Switchboard builders and retrofit electricians need to meter low-voltage feeders without cutting or unbolting the busbar. They need a split-core busbar current transformer. It must close round an installed copper pack 60 mm high and 40 mm wide, fix itself to that pack, and feed a 5 A meter. The fitter works in a cramped, isolated cubicle with gloves on. Opening and closing must need no tools, and reversed closing must be impossible. The meter wires are 2.5 mm² or M4 fork lugs under M4 screws. Their connections must stay visible, be covered against touch and accept a seal.

The maker is a medium-sized instrument-transformer firm. It has winding, resin casting, plastic welding, assembly and high-voltage test in house. Regional suppliers offer turning, die casting, moulding, sheet-metal work, heading, stamping, magnetic cores of all common alloys, circuit boards, plating and converted films.

| Need | Target or limit |
|---|---|
| Volume | 30,000 a year |
| Rating | 600/5 A, 660 V, 50 Hz |
| Accuracy, IEC 61869-2 | class 0.5 at 2.5 VA; class 1 at 5 VA |
| Insulation test | 3 kV for 1 minute |
| Fault current | 12 kA for 1 s |
| Path through any opening, live metal to core or secondary | at least 8 mm, in air and over surfaces |
| Size over everything | 130 mm wide, 62 mm along the bar, 160 mm high |
| Mass | 1.0 kg at most |
| Free space beneath when fitted | 40 mm |
| Hand force to close | 80 N at most |
| Ambient | -25 to +75 °C, continuous rated current |
| Enclosure plastics | UL 94 V-0 |
| Factory cost | EUR 18 at most |

The designer's answer:

**What 600/5 asks of the iron and copper**

The bar is a one-turn primary, so 5 A needs 600 / 5 = 120 secondary turns. At 5 VA the meter circuit takes 1 V. I choose 1.4 mm wire, 1.54 mm², which runs at 5 / 1.54 = 3.2 A/mm². Some 9.6 m of it has about 0.15 ohm at 110 °C and takes another 0.7 V. Wire of 1.0 mm would double that resistance and its heat, and the extra voltage would cost accuracy.

The core therefore supports 1.7 V. With a section of 10 x 20 mm, about 190 mm² of it iron, the peak flux density is 1.7 / (4.44 x 50 x 120 x 0.00019) = 0.34 T. That is far from saturation, but saturation isn't what sizes the core. A core that opens has joints, and at 0.34 T every 0.01 mm of air in the circuit takes about 1.9 ampere-turns, or 0.32% of 600. Half the iron would double that. So I keep the 200 mm², have the joint faces ground and lapped, and press them together with springs.

Nickel-iron or nanocrystalline strip would lower the iron's own share of the error, but not the joints' share. Against a EUR 18 limit I take grain-oriented steel. The core is one ring wound from 0.3 mm strip, annealed, bonded and cut in two. The halves stay together as a matched pair.

**Where it opens**

A hinged lower part is attractive because nothing comes loose. But a piece 114 mm wide that swings down from one end hangs about 80 mm below its closed position, and I have 40 mm. It would also bring the lapped faces together at an angle. A yoke that pulls straight down needs only 24.5 mm to clear its guides.

I cut the ring low, 18 mm above its underside. The long U keeps both legs for the winding, and the short U goes in the yoke. No wire crosses the split.

All 120 turns could go on one leg. Four layers would just fit, at roughly 61 mm along the bar including the clamps, but one-sided winding leaks more flux and responds more to the bar's position and to the next phase. Two coils of 60 turns, one a leg, need two layers each and only 3 mm of build. They are identical parts; joining start to start makes them aid each other round the ring.

**Case**

Casting the body in resin suits our shop, but it takes about 200 cm³ of resin, or 0.34 kg. With 0.46 kg of iron, 0.13 kg of copper, the yoke's housing and the hardware, the total passes 1.0 kg. I use hollow shells of V-0 polycarbonate with 2.2 mm walls: two for the body and two for the yoke, each pair ultrasonically welded on the middle plane. At 30,000 a year four moulds are reasonable. To keep them cheap, every feature must draw front to back. The front shells carry a 1 mm ridged lip and the rear ones a step.

The window is 42 x 62 mm at its tightest, which leaves 1 mm round the pack. Eight lugs, four on each face, hold M5 square nuts; opposed plastic-tipped screws, M5 x 40, grip the bar. Both are bought and packed loose. The screws' cross holes are arches that run through the shell wall, so steel from the inner side of the mould forms them and no slide is needed. That leaves openings behind live nuts. A folded 0.5 mm polycarbonate barrier closes them, held by silicone sponge pads squeezed between it and the coil. From an opening's edge to the barrier's end is 10 mm before the path even turns towards the copper.

**Closing on lapped faces**

The joint must close on steel before plastic. The main core's ends stand 1.5 mm proud of the sleeves round them. The closing core floats in the yoke on two bowed leaves of 301 spring steel, 0.3 mm thick. It can rise 1.5 mm to stop ribs when the yoke is off, so closing pushes it back by that much. I estimate 65 N from the pair with the yoke held. Ribs above the main core carry that thrust into the body.

Two tongues from the body enter the yoke, bevelled to find their openings. Ribs on their front faces pass only through notches in the front yoke shell, so a reversed yoke stops.

Two M4 thumb screws pass through yoke and tongues as cross pins, into round nuts fixed at the back. The tongue holes are 5 mm and sit 0.5 mm high. With the yoke pressed home the holes line up; released, the springs settle the screws on the bottoms of the holes and a 0.5 mm line stays open. The tongues and screws lie outside the core legs, and this sets the 114 mm width. The nuts are cold headed in C10C steel and nickel plated. The screws come right out, and a steel one dropped among the bars could short them when the power returns, so they are moulded in V-0 PBT-GF30, which doesn't conduct. The springs load each with about 65 / 2 = 33 N, shared by its two ends: 33 / (2 x 7.7) = about 2 MPa of shear at the thread's root. Bending, tightening and creep in the heat come on top and have to be worked out.

**Terminals on top**

A terminal on each side, with a 15 mm cover, would make the width 144 mm. On top they fit. Each is a stamped brass saddle, 1.2 mm thick, with a drawn collar that gives 2.5 mm of M4 thread. Its four wings wedge into pockets in both shells. At 1.2 Nm each wing passes about 1,200 / (4 x 10) = 30 N. A clear polycarbonate cover snaps on a split post between the terminals, and a sealing wire can pass through the post.

The coils' own tails, sleeved, serve as leads; a circuit board would only add joints. Screws and washers for the terminals are standard bought parts.

**Order of assembly**

The coils are wound on PBT-GF30 bobbins, taped, fitted with their barriers and slid on the main core. The link and terminals are soldered on the bench, away from the shells. This assembly goes into the rear body shell, the terminals are pressed home and the front shell is welded on. Terminal hardware, cover and label complete the body. In the yoke the order is nuts, closing core, springs, then the weld. The yoke goes on the tongues, the screws follow, and ratio, polarity and insulation are tested.

**Check against the brief**

- Bar pack: met, window 42 x 62 mm. Grip on the pack: to be tested. Tool-free opening and one-way closing: met. Turning the 12 mm knobs in gloves: to be tested.
- Meter connections: met, M4 screws under a clear, sealable cover.
- Ratio: met, 120 turns. Accuracy: to be tested; it depends on the joint faces.
- 660 V and 3 kV: to be tested. Opening paths: met by layout, about 15 mm from clamp nut to copper and 15 mm through the split to the core.
- 12 kA for 1 s: to be tested. At most 100 A flows in the secondary, 65 A/mm², which warms hot wire by about 30 K.
- Size: met as supplied, 114 x 55.4 x 142.5 mm, with 0.1 mm more width for the label. On a 40 mm pack the clamp screws span 40 + 2 x 40 = 120 mm under their heads, so 130 mm holds only if the heads are 5 mm high or less, which the screws' order must specify.
- Mass: met, about 0.83 kg; the loose clamp screws and nuts add less than 0.1 kg.
- Space beneath: met, 24.5 mm.
- Closing force: to be tested; about 75 N pressed home, before friction. The yoke's weight adds 2 N, which leaves only 3 N for friction and spring tolerance, so I must first work out softer leaves that still press the joints enough.
- Ambient: to be tested; I estimate a 35 K rise in the coils, so 110 °C at 75 °C.
- V-0: not shown yet. The grades of polycarbonate and PBT must hold it at the thickness used, down to 1.3 mm in the clear cover and 0.5 mm in the barrier.
- Volume: moulding, stamping and heading suit it, but the wiring stays manual, about four minutes each or 2,000 hours a year. Whether the shop has room for that, with winding, assembly and test, is still to be planned.
- Cost: not costed, and must be before release. Plain core steel, slide-free shell moulds and leads made from the coil wire serve it.

I accept some weak spots. Behind the lug openings the thin barrier is the only wall. The split has no seal, so the core faces rely on an oil film and need wiping when opened. Yokes can't be exchanged between units. The welded shells can't be repaired. One I don't accept: a hard twist could break a plastic thumb screw, and the torque that it bears is to be tested. If a gloved hand can reach it, the screw needs a thicker shank, as a smaller knob would be harder to turn in gloves. A lost screw must be replaced, as the yoke needs both.

One hazard must still go before release. An open secondary gives dangerous voltage, and an older board may have no test terminals to short it, so the transformer needs its own shorting link under the cover, one that closes while both meter wires are still tight. This need is missed, and the model below has no such link. Each terminal has only the screw that holds the meter wire, so the link's own contacts, its way past the cover's post and its place when open have to be worked out.

design.py (build123d, millimetres) builds the pieces and their assembly, and ends with product, the parts list, where each made piece names the folder of its shop programs. Its other words: bodies: what moves as one, the first standing still; joins: how the copies of a body hold; joints: a tree, each at 0 in the pose drawn; after: joints that move first; holds_by: the pair that keeps a setting, or hand, or load; flexible: thin and springy; stops: copies that meet at the end of a range; followers: pushed along until they touch; springs: their two ends; order: each copy with the way it comes from, and how far; show: about six seconds of the product at work; comes_out: pulls right out; along: threaded on before the wire is fixed; in_place: wound, tied or threaded where it sits; yearly: how many are made in a year; spec: the ratings, loads, sizes and flows of such a product; tools: tool points with their payload; harnesses: wires and cables with their ends, holds and runs, cut to length.

FILE: design.py
"""Split-core busbar current transformer, 600/5 A, for a 60 x 40 bar pack."""
from functools import cache
from math import cos, pi, radians, sin, tan

from build123d import *


SIDES = (-1, 1)

# Case. A shell lies with its seam on z = 0 and its face upward; its y is the height above the floor.
WIDTH, HEIGHT, DEPTH = 114, 122.5, 36
WINDOW_W, WINDOW_H, WINDOW_R = 42, 62, 1  # CT window for a bar pack 60 x 40
YOKE_H, SPLIT_GAP = 33, 0.5
CORNER_R, EDGE_R = 6, 2
WALL, RIB, INSIDE_R = 2.2, 1.4, 0.3
DRAFT, RIB_DRAFT, SHUT_OFF, LEAD_IN = 1, 0.5, 3, 30  # degrees
PLAY, SLACK = 0.2, 0.3  # a side: over short spans; over long ones and round cut or bent metal
LIP_W, LIP_SLIP, STEP_DEPTH = 1, 0.1, 1.4  # step joint of the ultrasonic weld, with its slip a side
SKIN = WALL - LIP_W - LIP_SLIP
RIDGE_H, MELT = 0.4, 0.25  # energy director on the lip, and how much of it the weld melts away
FACE = DEPTH / 2
ROOM = FACE - WALL
BODY_FOOT = YOKE_H + SPLIT_GAP
WINDOW_TOP = BODY_FOOT + WINDOW_H
WINDOW_MID = BODY_FOOT + WINDOW_H / 2
GROOVE_INSET, GROOVE_W, RECESS = 3, 1.8, 0.4
P_PLAQUE, S_PLAQUE, PLAQUE_R = (11.5, 8), (8, 6), 0.8
S_PLAQUE_X, PLAQUE_Y, YOKE_PLAQUE_Y = 21.5, 109, 11.5

# Clamp lugs
LUG_X, LUG_PITCH = 30.4, 30
LUG_W, LUG_H, LUG_OUT = 10, 15.2, 9.7
LUG_RIB, LUG_RIB_END = 3, 16
NUT_SLOT = (4.6, 9)  # takes an M5 square nut, DIN 557, 8 x 8 x 4; nuts and plastic-tipped M5 x 40 screws are packed loose
LUG_ARCH, LUG_WALL_X = (6.2, 10.2, 3.9), 3.55  # passes an M5 screw
LUG_PLACES = [Location((side * LUG_X, WINDOW_MID + row * LUG_PITCH / 2, FACE), (0, 0, 90 - 90 * side)) for side in SIDES for row in SIDES]

# Plinth and cover post
PLINTH_W, PLINTH_D, PLINTH_TOP, PLINTH_R = 60, 30.5, 127.5, 1
STEP_W, STEP_D, STEP_H = 28, 29, 3
STEP_TOP = PLINTH_TOP + STEP_H
POST_W, POST_TIP, POST_D = 7, 4.4, 6.6
PRONG_T, BARB, BARB_H, POST_HOLE = 1.3, 0.6, 1.6, 6.6
KEY_X, KEY_W, KEY_H, COVER_LEAD = 6.5, 2.2, 2, 0.6  # two keys inside the bridge take side loads off the prongs
SEAL_D, SEAL_H = 2, 8.8  # hole for a sealing wire, above the plinth

# Cover
HOOD_X, HOOD_W, HOOD_D, HOOD_H = 19, 22, 28.6, 15
HOOD_CORNER, HOOD_EDGE, COVER_WALL = (4.5, 3), 1.3, 1.3
BRIDGE_D, BRIDGE_H = 14, 11.5
APRON_W, APRON_T = 27, 2
WIRE_ARCH, SEAL_ARCH = (8, 8), (3.2, 10)

# Core: one wound ring, cut in two
CORE_BUILD, CORE_W, CORE_R, CORE_STRIP = 10, 20, 3, 0.3
LEG_X, CORE_BOTTOM, CORE_CUT, CORE_TOP = 36, 8, 26, 111
CORE_IN, CORE_OUT = LEG_X - CORE_BUILD / 2, LEG_X + CORE_BUILD / 2
CORE_LIFT, CORE_DROP = 1.5, 0.7  # travel of the closing core up and down to its stops
CORE_RIB_X, STOP_RIB_X, RIB_GAP, THRUST_RIB, STOP_LEAD = 9, 27, 5, 1.7, 1

# Sleeves round the core legs, running on into the tongues
SLEEVE_IN, SLEEVE_OUT, SLEEVE_D = 28.3, 54, 28  # below the split
SLEEVE_END, TONGUE_IN, TONGUE_END, TONGUE_R = 27.5, 41.5, 8.5, 3.5
SLEEVE_X, SLEEVE_W = (SLEEVE_IN + SLEEVE_OUT) / 2, SLEEVE_OUT - SLEEVE_IN
TONGUE_LEAD = 1.5
GUIDE_X, GUIDE_W, GUIDE_H = 52, 1.6, 1.2  # a rib on the tongues' fronts lets the yoke on one way round only
SCREW_X, SCREW_Z = 45.5, 13.5
SCREW_HOLE, TONGUE_HOLE, BOSS_D = 4.2, 5, 8
TONGUE_HOLE_Z = SCREW_Z + SPLIT_GAP  # in line with the yoke pressed home; let go, the screw lies on the hole's bottom

# Secondary: two coils in series
TURNS, WIRE_D, PRIMARY_AMPS = 60, 1.4, 600
SECONDARY_AMPS = PRIMARY_AMPS / (2 * TURNS)
BOBBIN_L, BOBBIN_WALL, FLANGE_T, FLANGE_OUT = 56.6, 1.2, 1.4, 3.2
LEAD_D, LEAD_NOTCH = 2.7, 7  # a coil's tail in its 4 kV glass-silicone sleeve; a notch passes two with room between
BORE = (CORE_BUILD + CORE_STRIP + 2 * SLACK, CORE_W + 2 * SLACK)  # passes a leg that is one lap over size
TUBE = (BORE[0] + 2 * BOBBIN_WALL, BORE[1] + 2 * BOBBIN_WALL)
FLANGE = (TUBE[0] + 2 * FLANGE_OUT, TUBE[1] + 2 * FLANGE_OUT)
COIL_L = BOBBIN_L - 2 * FLANGE_T
COIL_BUILD, TAPE, CORE_WRAP_L = 3, 0.15, 56
PAD_W, PAD_L, PAD_R, PAD_T = 16, 46, 1, 1  # free thickness; the coil squeezes it by a good third
BARRIER_T, BARRIER_R = 0.5, 1
BARRIER_IN, BARRIER_OUT = WINDOW_W / 2 + WALL + 2 * SLACK, WIDTH / 2 - WALL - 2 * SLACK
BARRIER_W = BARRIER_OUT - BARRIER_IN

# Terminals
TERMINAL_X, TERMINAL_L, TERMINAL_W = 21, 13, 10  # the plate under the screw
TERMINAL_T, TERMINAL_R, COLLAR_H = 1.2, 1, 1.3  # the collar is drawn down and tapped ISO metric M4
WING_SPAN, WING_TOP, WING_H = 24, 3.4, 3.5  # below the terminal's face
WING_PLAY, WING_LEAD = 0.1, 0.4  # at a pocket's mouth; its draft closes to 0.13 tight on the wing's tip
TAG_END, TAG_R, EYE_D, EYE_DROP = 12, 0.6, 1.8, 9
TAG_X = (TERMINAL_L - TERMINAL_T) / 2
SEAT_D = TERMINAL_W + 2 * SLACK
WASHER_D, WASHER_BORE, WASHER_T = 9, 4.3, 0.8  # ISO 7089 M4
LOCK_D, LOCK_BORE, LOCK_T = 7.6, 4.1, 0.9  # DIN 127 B M4
PAN_D, PAN_H, PAN_L = 8, 3.1, 8  # ISO 7045 M4 x 8

# Wiring: the coils' own tails, sleeved and bent by hand
COIL_TOP = WINDOW_MID + COIL_L / 2
LEAD_X, LEAD_Y = LEG_X + (TUBE[0] + LEAD_D) / 2 + SLACK, LEAD_NOTCH / 4
ROOT_L, LEAD_STRAIGHT = 2, 7  # from the coil to the bead on its flange; straight at each end of a terminal lead
EYE_X, EYE_Z = TERMINAL_X + TERMINAL_L / 2, PLINTH_TOP - EYE_DROP
LEAD_L, LEAD_BOW, LEAD_DIP = 44, (51, 11, 114), 15  # a terminal lead: free length, corner of its bow, degrees down from the eye
LINK_L, LINK_R, SPLICE_D = 37, 12, 4.2  # the link's free arch over each bare shoulder of the core, and its covered joint
LINK_Z, SPLICE_Z = CORE_TOP + TAPE + LEAD_D / 2, CORE_TOP + TAPE + SPLICE_D / 2

# Core springs
LEAF_X, LEAF_T, LEAF_R = 20, 0.3, 2
LEAF_CROWN, LEAF_FOOT, LEAF_ANGLE, LEAF_FREE = 5, 2, 21, 9
LAND_L, LAND_W, LAND_H = 12, 2.6, 0.4  # level lands under the leaves' feet
LEAF_SEAT = WALL + LAND_H
LEAF_RISE = CORE_BOTTOM - LEAF_SEAT - LEAF_T
LEAF_RUN = LEAF_RISE / tan(radians(LEAF_ANGLE))

# Thumb screws and nuts
THREAD, PITCH = 4, 0.7  # ISO metric M4
KNOB_D, HEAD_H, HEAD_R, NUT_H, KNOB_EDGE = 12, 7.5, 1, 8, 0.6
KNURLS, KNURL_DEPTH = 40, 0.25
SHANK_L, THREAD_L, TIP = 40, 12, 0.5
NECK_D, NECK_H, NECK_EDGE, NECK_HOLE = 7, 3.7, 0.3, 6.9  # the nut's knurled neck is pressed hot into the rear shell
NUT_MOUTH, NUT_RELIEF = 5, 4.5  # countersunk at the neck, and sunk so deep at the outer end

# Rating label, on the left side
LABEL_W, LABEL_L, LABEL_T, LABEL_R, LABEL_Z = 23, 56, 0.1, 1.5, 74

FRONT, REAR = Rot(X=90), Rot(Z=180) * Rot(X=90)
UP = (Align.CENTER, Align.CENTER, Align.MIN)
DOWN = (Align.CENTER, Align.CENTER, Align.MAX)


def band(width, bottom, top, x=0, r=0):
    """A rectangle between two heights on the centre line, or a pair of them at +x and -x."""
    with BuildSketch() as sketch:
        with Locations(*[(at, (bottom + top) / 2) for at in sorted({-x, x})]):
            Rectangle(width, top - bottom)
        if r:
            fillet(sketch.vertices(), r)
    return sketch.sketch


def outline(bottom, top, inset=0):
    """The case's front between two heights, drawn in from its outside and from the window."""
    with BuildSketch() as sketch:
        add(band(WIDTH - 2 * inset, inset, HEIGHT - inset, r=CORNER_R - inset))
        if top > WINDOW_TOP:
            add(band(WINDOW_W + 2 * inset, 0, WINDOW_TOP + inset, r=WINDOW_R + inset / 2), mode=Mode.SUBTRACT)
        add(band(2 * WIDTH, bottom, top), mode=Mode.INTERSECT)
    return sketch.sketch


def tongues(inset=0):
    """Both sleeves with their tongues, whose round ends lead into the yoke."""
    top, end = BODY_FOOT + 2 * WALL, TONGUE_END + inset
    with BuildSketch() as sketch:
        Polygon((SLEEVE_IN + inset, top), (SLEEVE_IN + inset, SLEEVE_END + inset), (TONGUE_IN + inset, SLEEVE_END + inset),
                (TONGUE_IN + inset, end), (SLEEVE_OUT - inset, end), (SLEEVE_OUT - inset, top), align=None)
        fillet(sketch.vertices().group_by(Axis.Y)[0], TONGUE_R - inset)
        mirror(about=Plane.YZ)
    return sketch.sketch


def screw_circles(d, height=SCREW_Z):
    """A circle at each thumb screw."""
    with BuildSketch() as sketch:
        with Locations((-SCREW_X, height), (SCREW_X, height)):
            Circle(d / 2)
    return sketch.sketch


def body_seam(inset):
    """The body's section at the seam, with plinth and tongues, drawn in by the inset."""
    return (outline(BODY_FOOT + inset, HEIGHT, inset) + tongues(inset)
            + band(PLINTH_W - 2 * inset, CORE_TOP, PLINTH_TOP - inset) + band(STEP_W - 2 * inset, CORE_TOP, STEP_TOP - inset))


def yoke_seam(inset):
    """The yoke's section at the seam, drawn in by the inset."""
    return outline(0, YOKE_H - inset, inset)


def drafted(sketch, start, end, mode=Mode.ADD, draft=DRAFT):
    """Extrudes a sketch from z = start to z = end, narrowing on the way."""
    faces = [face if face.normal_at().Z > 0 else -face for face in sketch.faces()]
    solid = extrude(faces, abs(end - start), taper=draft, mode=Mode.PRIVATE)
    return add(Pos(Z=start) * (solid if end > start else solid.mirror(Plane.XY)), mode=mode)


def arch(width, height, length, x=0):
    """A round-topped opening along x that is open below, or a pair of them."""
    with BuildPart() as part:
        drafted(band(length, -width / 2, width / 2, x), 0, height, draft=SHUT_OFF)
        fillet(part.edges().group_by(Axis.Z)[-1].filter_by(Axis.X), width / 2 - height * tan(radians(SHUT_OFF)))
    return part.part


def case_form(bottom, top):
    """Solid half of body or yoke: rounded edges and a border groove, except along the split."""
    with BuildPart() as form:
        drafted(outline(bottom, top), 0, FACE)
        fillet([edge for edge in form.edges().group_by(Axis.Z)[-1] if abs(edge.center().Y - YOKE_H) > WALL], EDGE_R)
        extrude(Pos(Z=FACE) * (outline(bottom, top, GROOVE_INSET) - outline(bottom, top, GROOVE_INSET + GROOVE_W)),
                RECESS, both=True, mode=Mode.SUBTRACT)
    return form.part


def weld_lip(seam, openings):
    """A front shell's ridged lip, unbroken from opening to opening."""
    runs = seam(WALL - LIP_W) - seam(WALL) - openings(PLAY)
    lip = drafted(runs, 0, -STEP_DEPTH - MELT, Mode.PRIVATE)
    add([run.chamfer(RIDGE_H, None, run.edges().group_by(Axis.Z)[0]) for run in lip.solids()])


def weld_step(seam, openings):
    """A rear shell's step, which takes the lip."""
    drafted(seam(SKIN) - openings(0), 0, STEP_DEPTH, Mode.SUBTRACT)


def body_openings(margin):
    """Where the body's weld ends: at the terminals' seats, and at the sleeves' ends inside the yoke."""
    seats = band(PLINTH_W, PLINTH_TOP - WALL - margin, PLINTH_TOP) - band(2 * (TERMINAL_X - margin) - TERMINAL_L, CORE_TOP, STEP_TOP)
    return seats + band(WIDTH, 0, SLEEVE_END + WALL + PLAY + margin)


def yoke_openings(margin):
    """Where the yoke's weld ends: at the ways in for the sleeves."""
    return band(SLEEVE_W + 3 * WALL + 2 * margin, SLEEVE_END - margin, YOKE_H, x=SLEEVE_X)


def lug():
    """A clamp lug: a box with a slot for the nut, backed by two sloping ribs."""
    with BuildPart() as part:
        drafted(Pos(X=(LUG_RIB_END - LUG_W / 2) / 2) * band(LUG_RIB_END + LUG_W / 2, -LUG_H / 2, LUG_H / 2), -RECESS, LUG_OUT)
        drafted(Pos(X=LUG_W / 2 - PLAY + LUG_RIB_END / 2) * band(LUG_RIB_END, LUG_RIB - LUG_H / 2 - PLAY, LUG_H / 2 - LUG_RIB + PLAY),
                LUG_OUT, -RECESS, Mode.SUBTRACT)
        with BuildSketch(Plane.XZ):
            Polygon((LUG_W / 2 - PLAY, LUG_OUT), (LUG_RIB_END, RECESS), (LUG_RIB_END, LUG_OUT), align=None)
        extrude(amount=LUG_H, both=True, mode=Mode.SUBTRACT)
        drafted(band(NUT_SLOT[0], -NUT_SLOT[1] / 2, NUT_SLOT[1] / 2), LUG_OUT, 0, Mode.SUBTRACT)
    return part.part


def prong():
    """One half of the split post. It tapers to find its hole, and its barb catches on the cover's bridge."""
    back, front, catch = POST_D / 2 - PRONG_T, POST_D / 2, PLINTH_TOP + BRIDGE_H
    root, tip = STEP_TOP - PLAY, catch + BARB_H
    with BuildPart() as part:
        with BuildSketch(Plane.YZ):
            Polygon((root, back), (tip, back), (tip, front - PLAY), (catch + BARB, front + BARB), (catch, front), (root, front), align=None)
        extrude(amount=POST_W / 2, both=True)
        with BuildSketch():
            Polygon((POST_W / 2, root), (POST_TIP / 2, tip), (-POST_TIP / 2, tip), (-POST_W / 2, root), align=None)
            with Locations((0, PLINTH_TOP + SEAL_H)):
                Circle(SEAL_D / 2, mode=Mode.SUBTRACT)
        extrude(amount=POST_D, mode=Mode.INTERSECT)
    return part.part


def body_room():
    """The inside of a body shell, less its ribs and bosses."""
    core_side, bobbin_top = CORE_W / 2 + TAPE + SLACK, WINDOW_MID + BOBBIN_L / 2 + SLACK
    wing_top, wing_bottom = PLINTH_TOP - WING_TOP + WING_PLAY / 2, PLINTH_TOP - WING_TOP - WING_H - WING_PLAY / 2
    with BuildPart() as room:
        drafted(outline(BODY_FOOT + WALL, HEIGHT, WALL), 0, ROOM)
        fillet(room.edges().group_by(Axis.Z)[-1], INSIDE_R)
        drafted(band(PLINTH_W - 2 * WALL, CORE_TOP, PLINTH_TOP - WALL), 0, PLINTH_D / 2 - WALL)
        drafted(band(STEP_W - 2 * WALL, CORE_TOP, STEP_TOP - WALL), 0, STEP_D / 2 - WALL)
        drafted(tongues(WALL), 0, SLEEVE_D / 2 - WALL)
        # Two ribs, notched for the core's cross member, take its weight and the springs' thrust
        drafted(band(THRUST_RIB, WINDOW_TOP, STEP_TOP, x=CORE_RIB_X), ROOM, RIB_GAP, Mode.SUBTRACT, RIB_DRAFT)
        drafted(band(CORE_WRAP_L, CORE_TOP - CORE_BUILD - TAPE - PLAY - SLACK, CORE_TOP + TAPE + PLAY / 2), 0, core_side, draft=RIB_DRAFT)
        # Ribs over the bobbins' flanges, and the ways out for the core's legs
        drafted(band(WIDTH / 2 - WINDOW_W / 2, bobbin_top, bobbin_top + RIB, x=(WIDTH + WINDOW_W) / 4),
                ROOM, CORE_W / 2 + SLACK, Mode.SUBTRACT, RIB_DRAFT)
        drafted(band(2 * (TONGUE_IN - LEG_X), SLEEVE_END - PLAY, BODY_FOOT, x=LEG_X), 0, CORE_W / 2 + SLACK)
        # Bosses through the tongues bear the thumb screws' squeeze
        drafted(band(BOSS_D, 0, TONGUE_HOLE_Z + BOSS_D / 2, x=SCREW_X, r=TONGUE_R), ROOM, 0, Mode.SUBTRACT, RIB_DRAFT)
        drafted(screw_circles(TONGUE_HOLE, TONGUE_HOLE_Z), SLEEVE_D / 2, 0, draft=-RIB_DRAFT)
        with Locations(*LUG_PLACES):  # the arches in the lugs' walls open into the shell, so the mould needs no slide
            add(Pos(Z=-WALL) * arch(*LUG_ARCH, x=LUG_WALL_X))
        # Each terminal shows through the plinth's roof, and its four wings wedge into pockets
        drafted(band(TERMINAL_L + 2 * PLAY, PLINTH_TOP - TAG_END, PLINTH_TOP + PLAY, x=TERMINAL_X), 0, SEAT_D / 2)
        for x in (TERMINAL_X - TAG_X, TERMINAL_X + TAG_X):
            width = TERMINAL_T + WING_PLAY
            drafted(band(width + 2 * RIB, wing_bottom - RIB, PLINTH_TOP, x=x), ROOM, SEAT_D / 2, Mode.SUBTRACT, RIB_DRAFT)
            drafted(band(width, wing_bottom, wing_top, x=x), SEAT_D / 2, WING_SPAN / 2 + PLAY)
            drafted(band(width + 2 * WING_LEAD, wing_bottom - WING_LEAD, wing_top + WING_LEAD, x=x), SEAT_D / 2, SEAT_D / 2 + 1, draft=LEAD_IN)
    return room.part


@cache
def body_shell():
    """What the front and rear shells of the body have in common."""
    with BuildPart() as shell:
        add(case_form(BODY_FOOT, HEIGHT))
        drafted(band(PLINTH_W, CORE_TOP, PLINTH_TOP, r=PLINTH_R), 0, PLINTH_D / 2)
        drafted(band(STEP_W, CORE_TOP, STEP_TOP, r=PLINTH_R), 0, STEP_D / 2)
        drafted(band(KEY_W, PLINTH_TOP, STEP_TOP + KEY_H, x=KEY_X), 0, BRIDGE_D / 2 - COVER_WALL - PLAY)
        chamfer(shell.edges().filter_by(Axis.X).group_by(Axis.Y)[-2], COVER_LEAD)
        drafted(tongues(), 0, SLEEVE_D / 2)
        with BuildSketch(Plane.YZ):  # the tongues' ends are bevelled to find the yoke's openings
            with Locations((TONGUE_END, SLEEVE_D / 2)):
                Polygon((0, 0), (0, -TONGUE_LEAD), (TONGUE_LEAD / tan(radians(LEAD_IN)), 0), align=None)
        extrude(amount=WIDTH / 2, both=True, mode=Mode.SUBTRACT)
        with Locations(*LUG_PLACES):
            add(lug())
        add(body_room(), mode=Mode.SUBTRACT)
        with BuildSketch(Plane.XY.offset(FACE)):  # sunk fields for the terminal marks
            with Locations((0, PLAQUE_Y)):
                RectangleRounded(*P_PLAQUE, PLAQUE_R)
                with GridLocations(2 * S_PLAQUE_X, 0, 2, 1):
                    RectangleRounded(*S_PLAQUE, PLAQUE_R)
        extrude(amount=-RECESS, mode=Mode.SUBTRACT)
        add(prong())
    return shell.part


def make_front_body_shell():
    with BuildPart() as shell:
        add(body_shell())
        drafted(band(GUIDE_W, SCREW_Z, BODY_FOOT + 1, x=GUIDE_X), SLEEVE_D / 2, SLEEVE_D / 2 + GUIDE_H)
        weld_lip(body_seam, body_openings)
    return shell.part


def make_rear_body_shell():
    with BuildPart() as shell:
        add(body_shell())
        weld_step(body_seam, body_openings)
    return shell.part


def yoke_room(hole):
    """The inside of a yoke shell, less its ribs and bosses, with the holes for the thumb screws or their nuts."""
    stop = CORE_BOTTOM + CORE_BUILD + CORE_LIFT + CORE_W / 2 * tan(radians(DRAFT))
    with BuildPart() as room:
        drafted(yoke_seam(WALL), 0, ROOM)
        fillet(room.edges().group_by(Axis.Z)[-1], INSIDE_R)
        # Ribs stop the closing core's lift. They reach the seam, so that one shell holds the sprung core until the other is on
        for x in (CORE_RIB_X, STOP_RIB_X):
            drafted(band(RIB, 0, YOKE_H, x=x), ROOM, 0, Mode.SUBTRACT, RIB_DRAFT)
        drafted(band(2 * CORE_IN, WALL, stop), 0, CORE_W / 2 + SLACK)
        drafted(band(2 * CORE_IN, CORE_BOTTOM, stop + STOP_LEAD), 0, RIB_GAP, draft=LEAD_IN)
        # A long rib guides the core; fences pocket the springs, and the middle one stops the core's drop
        drafted(band(2 * (CORE_IN - SLACK), CORE_CUT - 2 * RIB, CORE_CUT - RIB), ROOM, RIB_GAP, Mode.SUBTRACT, RIB_DRAFT)
        for x in (0, 2 * LEAF_X):
            drafted(band(RIB, 0, CORE_BOTTOM - CORE_DROP, x=x), ROOM, RIB_GAP, Mode.SUBTRACT, RIB_DRAFT)
        with BuildSketch(*[Plane.YZ.offset(2 * n * LEAF_X) for n in (-1, 0, 1)]):  # ramps lead the springs' feet up to their lands
            Polygon((WALL, WALL), (LEAF_SEAT, CORE_W / 2 - LAND_W), (LEAF_SEAT, CORE_W / 2), (LEAF_SEAT + SLACK, ROOM), (WALL, ROOM), align=None)
        extrude(amount=LAND_L / 2, both=True, mode=Mode.SUBTRACT)
        # Openings for the sleeves, and pads that bear on the tongues
        drafted(band(SLEEVE_W + 2 * SLACK, SLEEVE_END, YOKE_H + 1, x=SLEEVE_X), 0, SLEEVE_D / 2 + SLACK)
        drafted(screw_circles(hole + 4 * RIB), ROOM, (SLEEVE_D + SLACK) / 2, Mode.SUBTRACT, LEAD_IN)
        drafted(screw_circles(hole), FACE, SLEEVE_D / 2, draft=-RIB_DRAFT)
    return room.part


def front_yoke_room():
    """With notches for the ribs on the tongues."""
    with BuildPart() as room:
        add(yoke_room(SCREW_HOLE))
        drafted(band(2 * GUIDE_W, SLEEVE_END, YOKE_H + 1, x=GUIDE_X), SLEEVE_D / 2, SLEEVE_D / 2 + GUIDE_H + 2 * PLAY)
    return room.part


def yoke_shell(room):
    """What the front and rear shells of the yoke have in common."""
    with BuildPart() as shell:
        add(case_form(0, YOKE_H))
        add(room, mode=Mode.SUBTRACT)
        with BuildSketch(Plane.XY.offset(FACE)):  # sunk field for the primary mark
            with Locations((0, YOKE_PLAQUE_Y)):
                RectangleRounded(*P_PLAQUE, PLAQUE_R)
        extrude(amount=-RECESS, mode=Mode.SUBTRACT)
    return shell.part


def make_front_yoke_shell():
    with BuildPart() as shell:
        add(yoke_shell(front_yoke_room()))
        drafted(screw_circles(SCREW_HOLE + 2 * TIP), FACE, FACE - 2 * TIP, Mode.SUBTRACT, 45)  # countersinks
        weld_lip(yoke_seam, yoke_openings)
    return shell.part


def make_rear_yoke_shell():
    with BuildPart() as shell:
        add(yoke_shell(yoke_room(NECK_HOLE)))
        weld_step(yoke_seam, yoke_openings)
    return shell.part


def hoods(inset=0):
    """Both eight-sided hoods of the cover as solids, drawn in by the inset."""
    w, d, (cx, cy) = HOOD_W / 2, HOOD_D / 2, HOOD_CORNER
    corners = [(w, cy - d), (w, d - cy), (w - cx, d), (cx - w, d)]
    with BuildPart() as part:
        with BuildSketch(mode=Mode.PRIVATE) as plan:
            with GridLocations(2 * HOOD_X, 0, 2, 1):
                Polygon(*corners, *[(-x, -y) for x, y in corners])
            if inset:
                offset(amount=-inset, kind=Kind.INTERSECTION)
        drafted(plan.sketch, 0, HOOD_H - inset)
        chamfer(part.edges().group_by(Axis.Z)[-1], HOOD_EDGE - inset / 2)
    return part.part


def cover_room():
    """The inside of the cover, with its openings for step, wires, post and sealing wire."""
    with BuildPart() as room:
        add(hoods(COVER_WALL))
        drafted(band(2 * HOOD_X, COVER_WALL - BRIDGE_D / 2, BRIDGE_D / 2 - COVER_WALL), 0, BRIDGE_H - COVER_WALL)
        drafted(band(STEP_W + 2 * PLAY, -PLINTH_D / 2, PLINTH_D / 2), 0, STEP_H + PLAY, draft=SHUT_OFF)
        drafted(band(STEP_W + 2 * (PLAY + COVER_LEAD), -FACE, FACE), 0, STEP_H, draft=LEAD_IN)
        Box(POST_HOLE, POST_D + PLAY, BRIDGE_H, align=UP)
        add(arch(*WIRE_ARCH, 2 * HOOD_X + HOOD_W + COVER_WALL))
        add(arch(*SEAL_ARCH, BRIDGE_D + COVER_WALL), rotation=(0, 0, 90))
    return room.part


def make_terminal_cover():
    with BuildPart() as cover:
        add(hoods())
        drafted(band(2 * HOOD_X, -BRIDGE_D / 2, BRIDGE_D / 2), 0, BRIDGE_H)
        drafted(band(APRON_W, -HOOD_D / 2, HOOD_D / 2), 0, STEP_H + APRON_T)
        add(cover_room(), mode=Mode.SUBTRACT)
    return cover.part


def core_half(keep, stock=0):
    """One side of the wound ring, with the cut on y = 0 and the strip's width along z."""
    with BuildPart() as core:
        with BuildSketch():
            bottom, top = CORE_BOTTOM - CORE_CUT, CORE_TOP - CORE_CUT
            add(band(2 * CORE_OUT, bottom, top, r=CORE_R + CORE_BUILD))
            add(band(2 * CORE_IN, bottom + CORE_BUILD, top - CORE_BUILD, r=CORE_R), mode=Mode.SUBTRACT)
        extrude(amount=CORE_W / 2, both=True)
        split(bisect_by=Plane.ZX.offset(stock), keep=keep)
    return core.part


def make_main_core():
    return core_half(Keep.TOP)


def make_closing_core():
    return core_half(Keep.BOTTOM)


def parted(width, height):
    """The corners of a rectangle that is drafted both ways from a parting on x = 0."""
    x, y = width / 2, height / 2
    edge = y - x * tan(radians(RIB_DRAFT))
    return [(x, -edge), (x, edge), (0, y), (-x, edge), (-x, -edge), (0, -y)]


def bobbin_bore():
    """The upper half of the bore, narrowest in the bobbin's middle."""
    flare = BOBBIN_L * tan(radians(RIB_DRAFT))
    with BuildPart() as bore:
        with BuildSketch(mode=Mode.PRIVATE) as mouth:
            Rectangle(BORE[0] + flare, BORE[1] + flare)
        drafted(mouth.sketch, BOBBIN_L / 2, 0, draft=RIB_DRAFT)
    return bore.part


def make_bobbin():
    with BuildPart() as bobbin:
        with BuildSketch(Plane.XZ):
            with Locations((0, (BOBBIN_L - FLANGE_T) / 2)):
                Polygon(*parted(FLANGE[0], FLANGE_T))
        extrude(amount=FLANGE[1], both=True)
        with BuildSketch():
            Polygon(*parted(*FLANGE))
            with GridLocations(FLANGE[0], 0, 2, 1):  # notches for the leads
                Rectangle(2 * (FLANGE_OUT - SLACK), LEAD_NOTCH, mode=Mode.SUBTRACT)
        extrude(amount=BOBBIN_L, mode=Mode.INTERSECT)
        with BuildSketch() as tube:
            Polygon(*parted(*TUBE))
            fillet([corner for corner in tube.vertices() if abs(corner.X) > 1], BOBBIN_WALL)
        extrude(amount=(BOBBIN_L - FLANGE_T) / 2)
        add(bobbin_bore(), mode=Mode.SUBTRACT)
        mirror(about=Plane.XY)
    return bobbin.part


def winding(size, r, build, length):
    """An even layer round a former of the given size and corner radius."""
    with BuildPart() as layer:
        with BuildSketch():
            RectangleRounded(size[0] + 2 * build, size[1] + 2 * build, r + build)
            add(band(size[0], -size[1] / 2, size[1] / 2, r=r), mode=Mode.SUBTRACT)
        extrude(amount=length / 2, both=True)
    return layer.part


def make_coil():
    return winding(TUBE, BOBBIN_WALL, COIL_BUILD, COIL_L)


def make_coil_wrap():
    return winding([side + 2 * COIL_BUILD for side in TUBE], BOBBIN_WALL + COIL_BUILD, TAPE, COIL_L)


def make_core_wrap():
    return winding((CORE_BUILD, CORE_W), 0, TAPE, CORE_WRAP_L)


def make_coil_barrier():
    """Insulating sheet, folded to line a leg of the case from end to end: 15 of creepage from the clamp nuts to the coil."""
    with BuildPart() as barrier:
        with BuildSketch():
            RectangleRounded(2 * BARRIER_W, 2 * ROOM, BARRIER_R + BARRIER_T)
            offset(amount=-BARRIER_T, mode=Mode.SUBTRACT)
            split(bisect_by=Plane.YZ, keep=Keep.BOTTOM)
        extrude(amount=BOBBIN_L / 2, both=True)
    return barrier.part


def make_coil_pad():
    """Sponge that holds a coil and presses the barrier over the openings behind the lugs."""
    with BuildPart() as pad:
        with BuildSketch():
            RectangleRounded(PAD_W, PAD_L, PAD_R)
        extrude(amount=PAD_T)
    return pad.part


def make_core_spring():
    """A bowed leaf: its feet slide on the yoke's floor and its crown lifts the closing core."""
    heel = LEAF_CROWN / 2 + LEAF_RUN
    half = [(LEAF_CROWN / 2, LEAF_T / 2 + LEAF_RISE), (heel, LEAF_T / 2), (heel + LEAF_FOOT, LEAF_T / 2)]
    with BuildPart() as leaf:
        with BuildLine(Plane.XZ):
            FilletPolyline(*[(-x, z) for x, z in reversed(half)], *half, radius=LEAF_R + LEAF_T / 2)
        with BuildSketch(Plane.YZ.offset(-heel - LEAF_FOOT)):
            Rectangle(CORE_W, LEAF_T, align=(Align.CENTER, Align.MIN))
        sweep()
    return leaf.part


def make_terminal():
    """A saddle with a tapped collar. Each leg is a solder tag with two wings, which carry the screw's torque into the shells."""
    with BuildPart() as terminal:
        with BuildSketch(Plane.XZ):
            add(band(TERMINAL_L, -2 * TAG_END, 0, r=TERMINAL_R + TERMINAL_T))
            add(band(TERMINAL_L - 2 * TERMINAL_T, -3 * TAG_END, -TERMINAL_T, r=TERMINAL_R), mode=Mode.SUBTRACT)
        extrude(amount=WING_SPAN, both=True)
        with BuildSketch(Plane.YZ) as end:
            add(band(TERMINAL_W, -TAG_END, TERMINAL_T))
            add(band(WING_SPAN, -WING_TOP - WING_H, -WING_TOP))
            fillet(end.vertices(), TAG_R)
        extrude(amount=TERMINAL_L, both=True, mode=Mode.INTERSECT)
        Cylinder((THREAD + TERMINAL_T) / 2, TERMINAL_T + COLLAR_H, align=DOWN)
        Hole(THREAD / 2)
        with Locations(Location((0, 0, -EYE_DROP), (0, 90, 0))):
            Hole(EYE_D / 2)
    return terminal.part


def make_thumb_screw():
    with BuildPart() as screw:
        Cylinder(KNOB_D / 2, HEAD_H, align=UP)
        fillet(screw.edges().sort_by(Axis.Z)[-1], HEAD_R)
        chamfer(screw.edges().sort_by(Axis.Z)[0], KNOB_EDGE)
        with BuildSketch():
            with PolarLocations(KNOB_D / 2, KNURLS):
                RegularPolygon(KNURL_DEPTH, 4)
        extrude(amount=HEAD_H, mode=Mode.SUBTRACT)
        Cylinder(THREAD / 2, SHANK_L, align=DOWN)
        chamfer(screw.edges().sort_by(Axis.Z)[0], TIP)
    return screw.part


def make_thumb_nut():
    """The thumb screw's round nut. Its neck keeps it in the yoke and stops it turning."""
    with BuildPart() as nut:
        Cylinder(KNOB_D / 2, NUT_H, align=UP)
        chamfer(nut.edges().filter_by(GeomType.CIRCLE), KNOB_EDGE)
        Cylinder(NECK_D / 2, NECK_H, align=DOWN)
        chamfer(nut.edges().sort_by(Axis.Z)[0], NECK_EDGE)
        with Locations(Location((0, 0, -NECK_H), (180, 0, 0))):
            CounterSinkHole(THREAD / 2, NUT_MOUTH / 2, counter_sink_angle=90)
        with Locations((0, 0, NUT_H)):
            Hole(NUT_MOUTH / 2, NUT_RELIEF)
    return nut.part


def make_rating_label():
    with BuildPart() as label:
        with BuildSketch():
            RectangleRounded(LABEL_L, LABEL_W, LABEL_R)
        extrude(amount=LABEL_T)
    return label.part


def make_terminal_screw():
    with BuildPart() as screw:
        Cylinder(PAN_D / 2, PAN_H, align=UP)
        fillet(screw.edges().sort_by(Axis.Z)[-1], 1.6)
        with BuildSketch(Plane.XY.offset(PAN_H)):  # cross recess
            Rectangle(4.4, 1)
            Rectangle(1, 4.4)
        extrude(amount=-2, mode=Mode.SUBTRACT)
        Cylinder(THREAD / 2, PAN_L, align=DOWN)
    return screw.part


def make_washer():
    with BuildPart() as washer:
        Cylinder(WASHER_D / 2, WASHER_T, align=UP)
        Hole(WASHER_BORE / 2)
    return washer.part


def make_lock_washer():
    with BuildPart() as washer:
        Cylinder(LOCK_D / 2, LOCK_T, align=UP)
        Hole(LOCK_BORE / 2)
        with Locations(Location((LOCK_D / 2, 0, LOCK_T / 2), (30, 0, 0))):  # the slanting split
            Box(LOCK_D / 2, 0.3, 4 * LOCK_T, mode=Mode.SUBTRACT)
    return washer.part


if __name__ == "__main__":
    bobbin, coil, coil_wrap, pad = make_bobbin(), make_coil(), make_coil_wrap(), make_coil_pad()
    spring, thumb_screw, thumb_nut = make_core_spring(), make_thumb_screw(), make_thumb_nut()
    barrier, terminal, screw = make_coil_barrier(), make_terminal(), make_terminal_screw()
    washer, lock_washer = make_washer(), make_lock_washer()
    assembly = Compound(children=[
        FRONT * make_front_yoke_shell(),  # Front yoke shell-1
        REAR * make_rear_yoke_shell(),  # Rear yoke shell-1
        *[Pos(side * LEAF_X, 0, LEAF_SEAT) * spring for side in SIDES],  # Core spring
        Pos(Z=CORE_CUT) * FRONT * make_closing_core(),  # Closing core-1
        FRONT * make_front_body_shell(),  # Front body shell-1
        REAR * make_rear_body_shell(),  # Rear body shell-1
        Pos(Z=CORE_CUT) * FRONT * make_main_core(),  # Main core-1
        Pos(Z=CORE_TOP - CORE_BUILD / 2) * Rot(Y=90) * make_core_wrap(),  # Core wrap-1
        *[Pos(side * LEG_X, 0, WINDOW_MID) * bobbin for side in SIDES],  # Bobbin
        *[Pos(side * LEG_X, 0, WINDOW_MID) * coil for side in SIDES],  # Coil
        *[Pos(side * LEG_X, 0, WINDOW_MID) * coil_wrap for side in SIDES],  # Coil wrap
        *[Pos(side * BARRIER_OUT, 0, WINDOW_MID) * Rot(Z=90 - 90 * side) * barrier for side in SIDES],  # Coil barrier
        *[Pos(side * LEG_X, 0, WINDOW_MID) * half * Pos(Z=ROOM - BARRIER_T - PAD_T) * pad for side in SIDES for half in (FRONT, REAR)],  # Coil pad
        *[Pos(side * TERMINAL_X, 0, PLINTH_TOP) * terminal for side in SIDES],  # Terminal
        *[Pos(side * TERMINAL_X, 0, PLINTH_TOP) * washer for side in SIDES],  # Washer
        *[Pos(side * TERMINAL_X, 0, PLINTH_TOP + WASHER_T) * lock_washer for side in SIDES],  # Lock washer
        *[Pos(side * TERMINAL_X, 0, PLINTH_TOP + WASHER_T + LOCK_T) * screw for side in SIDES],  # Terminal screw
        Pos(Z=PLINTH_TOP) * make_terminal_cover(),  # Terminal cover-1
        *[Pos(side * SCREW_X, -FACE, SCREW_Z) * FRONT * thumb_screw for side in SIDES],  # Thumb screw
        *[Pos(side * SCREW_X, FACE, SCREW_Z) * REAR * thumb_nut for side in SIDES],  # Thumb nut
        Pos(-WIDTH / 2, 0, LABEL_Z) * Rot(Y=-90) * make_rating_label(),  # Rating label-1
    ])

BOTH = (1, 2)
SCREW_OUT, OPEN = SHANK_L + 2, 45
UNDONE = {f"screw{n}": round(SCREW_OUT / PITCH) * 360 for n in BOTH}
BODY_SHELLS, YOKE_SHELLS = [[f"{half} {name} shell-1" for half in ("Front", "Rear")] for name in ("body", "yoke")]
WIRE = f"{pi * WIRE_D ** 2 / 4:.2f} mm2 enamelled brown"
TAILS = (("start", -LEAD_Y), ("finish", LEAD_Y))
EYE_OUT = (cos(radians(LEAD_DIP)), 0, -sin(radians(LEAD_DIP)))
LEAD_WAY = [(LEAD_X, LEAD_Y, COIL_TOP + LEAD_STRAIGHT), LEAD_BOW, Vector(EYE_X, 0, EYE_Z) + Vector(EYE_OUT) * LEAD_STRAIGHT]
LINK_WAY = [(LEAD_X - LINK_R * (1 - cos(radians(a))), -LEAD_Y * (1 - a / 90), LINK_Z - LINK_R * (1 - sin(radians(a)))) for a in range(0, 91, 30)]


def leg(n, x, y, z):
    """A point or way of the right leg's wiring, at leg n. The left leg's is the same, turned half round about z."""
    side = SIDES[n - 1]
    return [round(v, 2) for v in (side * x, side * y, z)]


product = {
    "name": "Split-core busbar current transformer 600/5 A",
    "yearly": 30000,
    "pieces": {
        **{f"{half} {name} shell": {"folder": f"{half.lower()}_{name}_shell", "material": "PC V0", "finish": "#dadec9 plastic"}
           for name in ("body", "yoke") for half in ("Front", "Rear")},
        "Terminal cover": {"folder": "terminal_cover", "material": "PC V0", "finish": "clear"},
        "Main core": {"folder": "main_core", "material": "grain-oriented electrical steel", "finish": "dark grey steel"},
        "Closing core": {"folder": "closing_core", "material": "grain-oriented electrical steel", "finish": "dark grey steel"},
        # Both kinds of wrap are three layers of self-adhesive polyester tape
        "Core wrap": {"folder": "core_wrap", "material": "insulation winding", "finish": "yellow plastic"},
        "Bobbin": {"folder": "bobbin", "material": "PBT-GF30 V0", "finish": "black plastic"},
        "Coil": {"folder": "coil", "material": "copper winding", "finish": "copper"},
        "Coil wrap": {"folder": "coil_wrap", "material": "insulation winding", "finish": "yellow plastic"},
        "Coil barrier": {"folder": "coil_barrier", "material": "PC V0", "finish": "black plastic"},
        "Coil pad": {"folder": "coil_pad", "material": "foam", "finish": "black rubber"},  # silicone sponge, for a coil at 110 C
        "Core spring": {"folder": "core_spring", "material": "stainless spring steel 301", "finish": "stainless steel", "flexible": True},
        "Terminal": {"folder": "terminal", "material": "brass C260", "finish": "nickel",
                     "threads": [{"male": False, "d": THREAD, "pitch": PITCH, "from": [0, 0, 0], "to": [0, 0, -TERMINAL_T - COLLAR_H]}]},
        # Plastic, so that a screw dropped among the bars can't short them
        "Thumb screw": {"folder": "thumb_screw", "material": "PBT-GF30 V0", "finish": "black plastic",
                        "threads": [{"male": True, "d": THREAD, "pitch": PITCH, "from": [0, 0, THREAD_L - SHANK_L], "to": [0, 0, -SHANK_L]}]},
        "Thumb nut": {"folder": "thumb_nut", "material": "cold-heading steel C10C", "finish": "nickel",
                      "threads": [{"male": False, "d": THREAD, "pitch": PITCH, "from": [0, 0, -NECK_H], "to": [0, 0, NUT_H - NUT_RELIEF]}]},
        "Rating label": {"folder": "rating_label", "material": "polyester film", "finish": "#e4e6e6 plastic", "flexible": True},
        "Terminal screw": {"bought": "ISO7045 M4x8"},
        "Washer": {"bought": "ISO7089 M4"},
        "Lock washer": {"bought": "spring lock washer M4, DIN 127 B, 4.1 x 7.6 x 0.9", "material": "zinc steel", "finish": "zinc steel", "grams": 0.19},
    },
    "bodies": {
        "yoke": [*YOKE_SHELLS, "Core spring-1", "Core spring-2", "Thumb nut-1", "Thumb nut-2"],
        "closing core": ["Closing core-1"],
        "body": [*BODY_SHELLS, "Main core-1", "Core wrap-1", "Terminal cover-1", "Rating label-1", *[f"Coil pad-{n}" for n in (1, 2, 3, 4)],
                 *[f"{name}-{n}" for n in BOTH for name in
                   ("Bobbin", "Coil", "Coil wrap", "Coil barrier", "Terminal", "Washer", "Lock washer", "Terminal screw")]],
        **{f"screw {n}": [f"Thumb screw-{n}"] for n in BOTH},
    },
    "joins": [
        # Ultrasonic welds; the shells are drawn as moulded, with their ridges not yet melted
        [*BODY_SHELLS, "weld"], [*YOKE_SHELLS, "weld"],
        *[[f"Terminal-{n}", shell, "press"] for n in BOTH for shell in BODY_SHELLS],
        *[[f"Thumb nut-{n}", "Rear yoke shell-1", "press"] for n in BOTH],
        ["Core wrap-1", "Main core-1", "glue"],
        *[[f"Coil-{n}", f"Bobbin-{n}", "glue"] for n in BOTH],
        *[[f"Coil wrap-{n}", f"Coil-{n}", "glue"] for n in BOTH],
        *[[f"Coil pad-{n}", f"Coil barrier-{(n + 1) // 2}", "glue"] for n in (1, 2, 3, 4)],
        *[["Terminal cover-1", shell, "snap"] for shell in BODY_SHELLS],
        *[["Rating label-1", shell, "glue"] for shell in BODY_SHELLS],
    ],
    "joints": [
        # A screw leaves its nut after ten turns; the rest of its range is the hand drawing it out
        *[{"name": f"screw{n}", "type": "screw", "on": "yoke", "moves": f"screw {n}", "at": [side * SCREW_X, FACE, SCREW_Z], "axis": [0, -1, 0],
           "pitch": PITCH, "range": [0, UNDONE[f"screw{n}"]], "comes_out": True} for n, side in zip(BOTH, SIDES)],
        # On a bar the body stays and the hand takes the yoke down; shut, the two screws hold it as cross pins
        {"name": "open", "type": "slide", "on": "yoke", "moves": "body", "at": [0, 0, YOKE_H], "axis": [0, 0, 1],
         "range": [-SPLIT_GAP, OPEN], "comes_out": True, "after": UNDONE, "holds_by": "hand"},
        {"name": "seat", "type": "slide", "on": "yoke", "moves": "closing core", "at": [0, 0, CORE_BOTTOM], "axis": [0, 0, 1],
         "range": [-CORE_DROP, CORE_LIFT]},
    ],
    "followers": [{"joint": "seat", "between": ["Closing core-1", "Main core-1"], "toward": 1}],
    "stops": [*[{"joint": "seat", "at": end, "between": ["Closing core-1", "Front yoke shell-1"]} for end in (-CORE_DROP, CORE_LIFT)],
              {"joint": "open", "at": -SPLIT_GAP, "between": ["Front body shell-1", "Front yoke shell-1"]},
              *[{"joint": f"screw{n}", "at": 0, "between": [f"Thumb screw-{n}", "Front yoke shell-1"]} for n in BOTH]],
    "springs": [{"copy": f"Core spring-{n}", "from": ["yoke", [side * LEAF_X, 0, LEAF_SEAT]],
                 "to": ["closing core", [side * LEAF_X, 0, CORE_BOTTOM]]} for n, side in zip(BOTH, SIDES)],
    # Two like coils, start joined to start, aid each other round the core: S1, left coil, link, right coil, S2.
    # All is soldered on the bench, away from the shells; no wire crosses the split. The wires to the meter are the fitter's.
    "harnesses": [{
        "name": "Secondary", "after": "@coil 2",
        "ends": {
            **{f"{tail}{n}": {"on": f"Coil-{n}", "by": "lead", "at": leg(n, LEAD_X, y, COIL_TOP), "out": [0, 0, 1]}
               for n in BOTH for tail, y in TAILS},
            # Wire and tag are tinned first, and the wire is clinched behind the eye: the solder bears no pull
            **{f"S{n}": {"on": f"Terminal-{n}", "by": "solder", "at": leg(n, EYE_X, 0, EYE_Z), "out": leg(n, *EYE_OUT)} for n in BOTH},
            # Lapped, bound with fine wire and soldered, under heat-shrink tube
            "link": {"by": "splice", "body": "body", "at": [0, 0, SPLICE_Z], "along": [1, 0, 0]}},
        "holds": {
            # Strain relief: a bead of neutral-cure silicone fixes each tail in the flange's notch
            **{f"{tail}{n} bead": {"by": "glue", "on": f"Bobbin-{n}", "at": leg(n, LEAD_X, y, COIL_TOP + ROOT_L), "along": [0, 0, 1]}
               for n in BOTH for tail, y in TAILS},
            # Polyester tape round the cross member keeps the link down under each terminal's tags
            **{f"tape{n}": {"by": "tape", "on": "Core wrap-1", "at": leg(n, TERMINAL_X, 0, LINK_Z), "along": leg(n, -1, 0, 0)} for n in BOTH}},
        "runs": [
            *[{"via": [f"finish{n}", ROOT_L, f"finish{n} bead", LEAD_L, *[leg(n, *p) for p in LEAD_WAY], f"S{n}"],
               "cover": "red sleeve", "dressed": True} for n in BOTH],
            *[{"via": [f"start{n}", ROOT_L, f"start{n} bead", LINK_L, *[leg(n, *p) for p in LINK_WAY], f"tape{n}", TERMINAL_X, "link"],
               "cover": "white sleeve", "dressed": True} for n in BOTH]],
        "wires": [*[[f"S{n}", f"finish{n}.1", f"S{n}.1", WIRE, SECONDARY_AMPS] for n in BOTH],
                  *[["LINK", f"start{n}.1", "link.1", WIRE, SECONDARY_AMPS] for n in BOTH]],
    }],
    "order": [
        {"put": ["Rear yoke shell-1"]},
        {"put": ["Thumb nut-1", "Thumb nut-2"], "from": [0, 1, 0], "travel": 15},
        {"put": ["Closing core-1"], "from": [0, -1, 0], "travel": 30},
        {"put": ["Core spring-1", "Core spring-2"], "from": [0, -1, 0], "travel": 30},
        {"put": ["Front yoke shell-1"], "from": [0, -1, 0], "travel": 30},
        *[{"group": f"barrier {n}", "steps": [{"put": [f"Coil barrier-{n}"]},
                                              {"put": [f"Coil pad-{2 * n - 1}", f"Coil pad-{2 * n}"], "from": [side, 0, 0], "travel": 30}]}
          for n, side in zip(BOTH, SIDES)],
        *[{"group": f"coil {n}", "steps": [{"put": [f"Bobbin-{n}"]}, {"put": [f"Coil-{n}"], "in_place": "wound"},
                                           {"put": [f"Coil wrap-{n}"], "in_place": "wound"},
                                           {"put": [f"@barrier {n}"], "from": [-side, 0, 0], "travel": 35}]} for n, side in zip(BOTH, SIDES)],
        {"group": "wound core", "steps": [{"put": ["Main core-1"]}, {"put": ["Core wrap-1"], "in_place": "wound"},
                                          *[{"put": [f"@coil {n}"], "from": [0, 0, -1], "travel": 75} for n in BOTH]]},
        {"group": "body", "steps": [
            {"put": ["Rear body shell-1"]},
            {"put": ["@wound core"], "from": [0, -1, 0], "travel": 35},
            {"put": ["Terminal-1", "Terminal-2"], "from": [0, -1, 0], "travel": 30},  # already soldered; the leads' bows give as they are pressed home
            {"put": ["Front body shell-1"], "from": [0, -1, 0], "travel": 35},
            *[{"put": [f"{name}-1", f"{name}-2"], "from": [0, 0, 1], "travel": 25} for name in ("Washer", "Lock washer", "Terminal screw")],
            {"put": ["Terminal cover-1"], "from": [0, 0, 1], "travel": 25},
            {"put": ["Rating label-1"], "from": [-1, 0, 0], "travel": 10}]},
        {"put": ["@body"], "from": [0, 0, 1], "travel": OPEN},
        {"put": ["Thumb screw-1", "Thumb screw-2"], "from": [0, -1, 0], "travel": SCREW_OUT},
    ],
    "show": [
        {"move": UNDONE, "seconds": 1.7}, {"move": {"open": OPEN}, "seconds": 1.3},
        {"move": {"open": 0}, "seconds": 1.3}, {"move": {"screw1": 0, "screw2": 0}, "seconds": 1.7},
    ],
    "spec": {"volts": 660, "amps": PRIMARY_AMPS, "hz": 50, "ka": 12, "watts_lost": 3.7, "cooling": "AN", "celsius": [-25, 75],
             "accuracy": "class 0.5 at 2.5 VA, class 1 at 5 VA",
             "size": [WIDTH, 2 * (FACE + LUG_OUT), PLINTH_TOP + HOOD_H], "grams": 830,
             # The window takes a pack of 60 x 40, not just one bar of 60 x 10
             "mates": [["Front body shell-1", "CT window 60", [0, 0, WINDOW_MID], [0, 1, 0]], *[[f"Terminal screw-{n}", "M4"] for n in BOTH]],
             "swap": {"pull": [0, 0, -1], "grip": "Front yoke shell-1", "release": list(UNDONE), "live": False, "tools": False}},
}
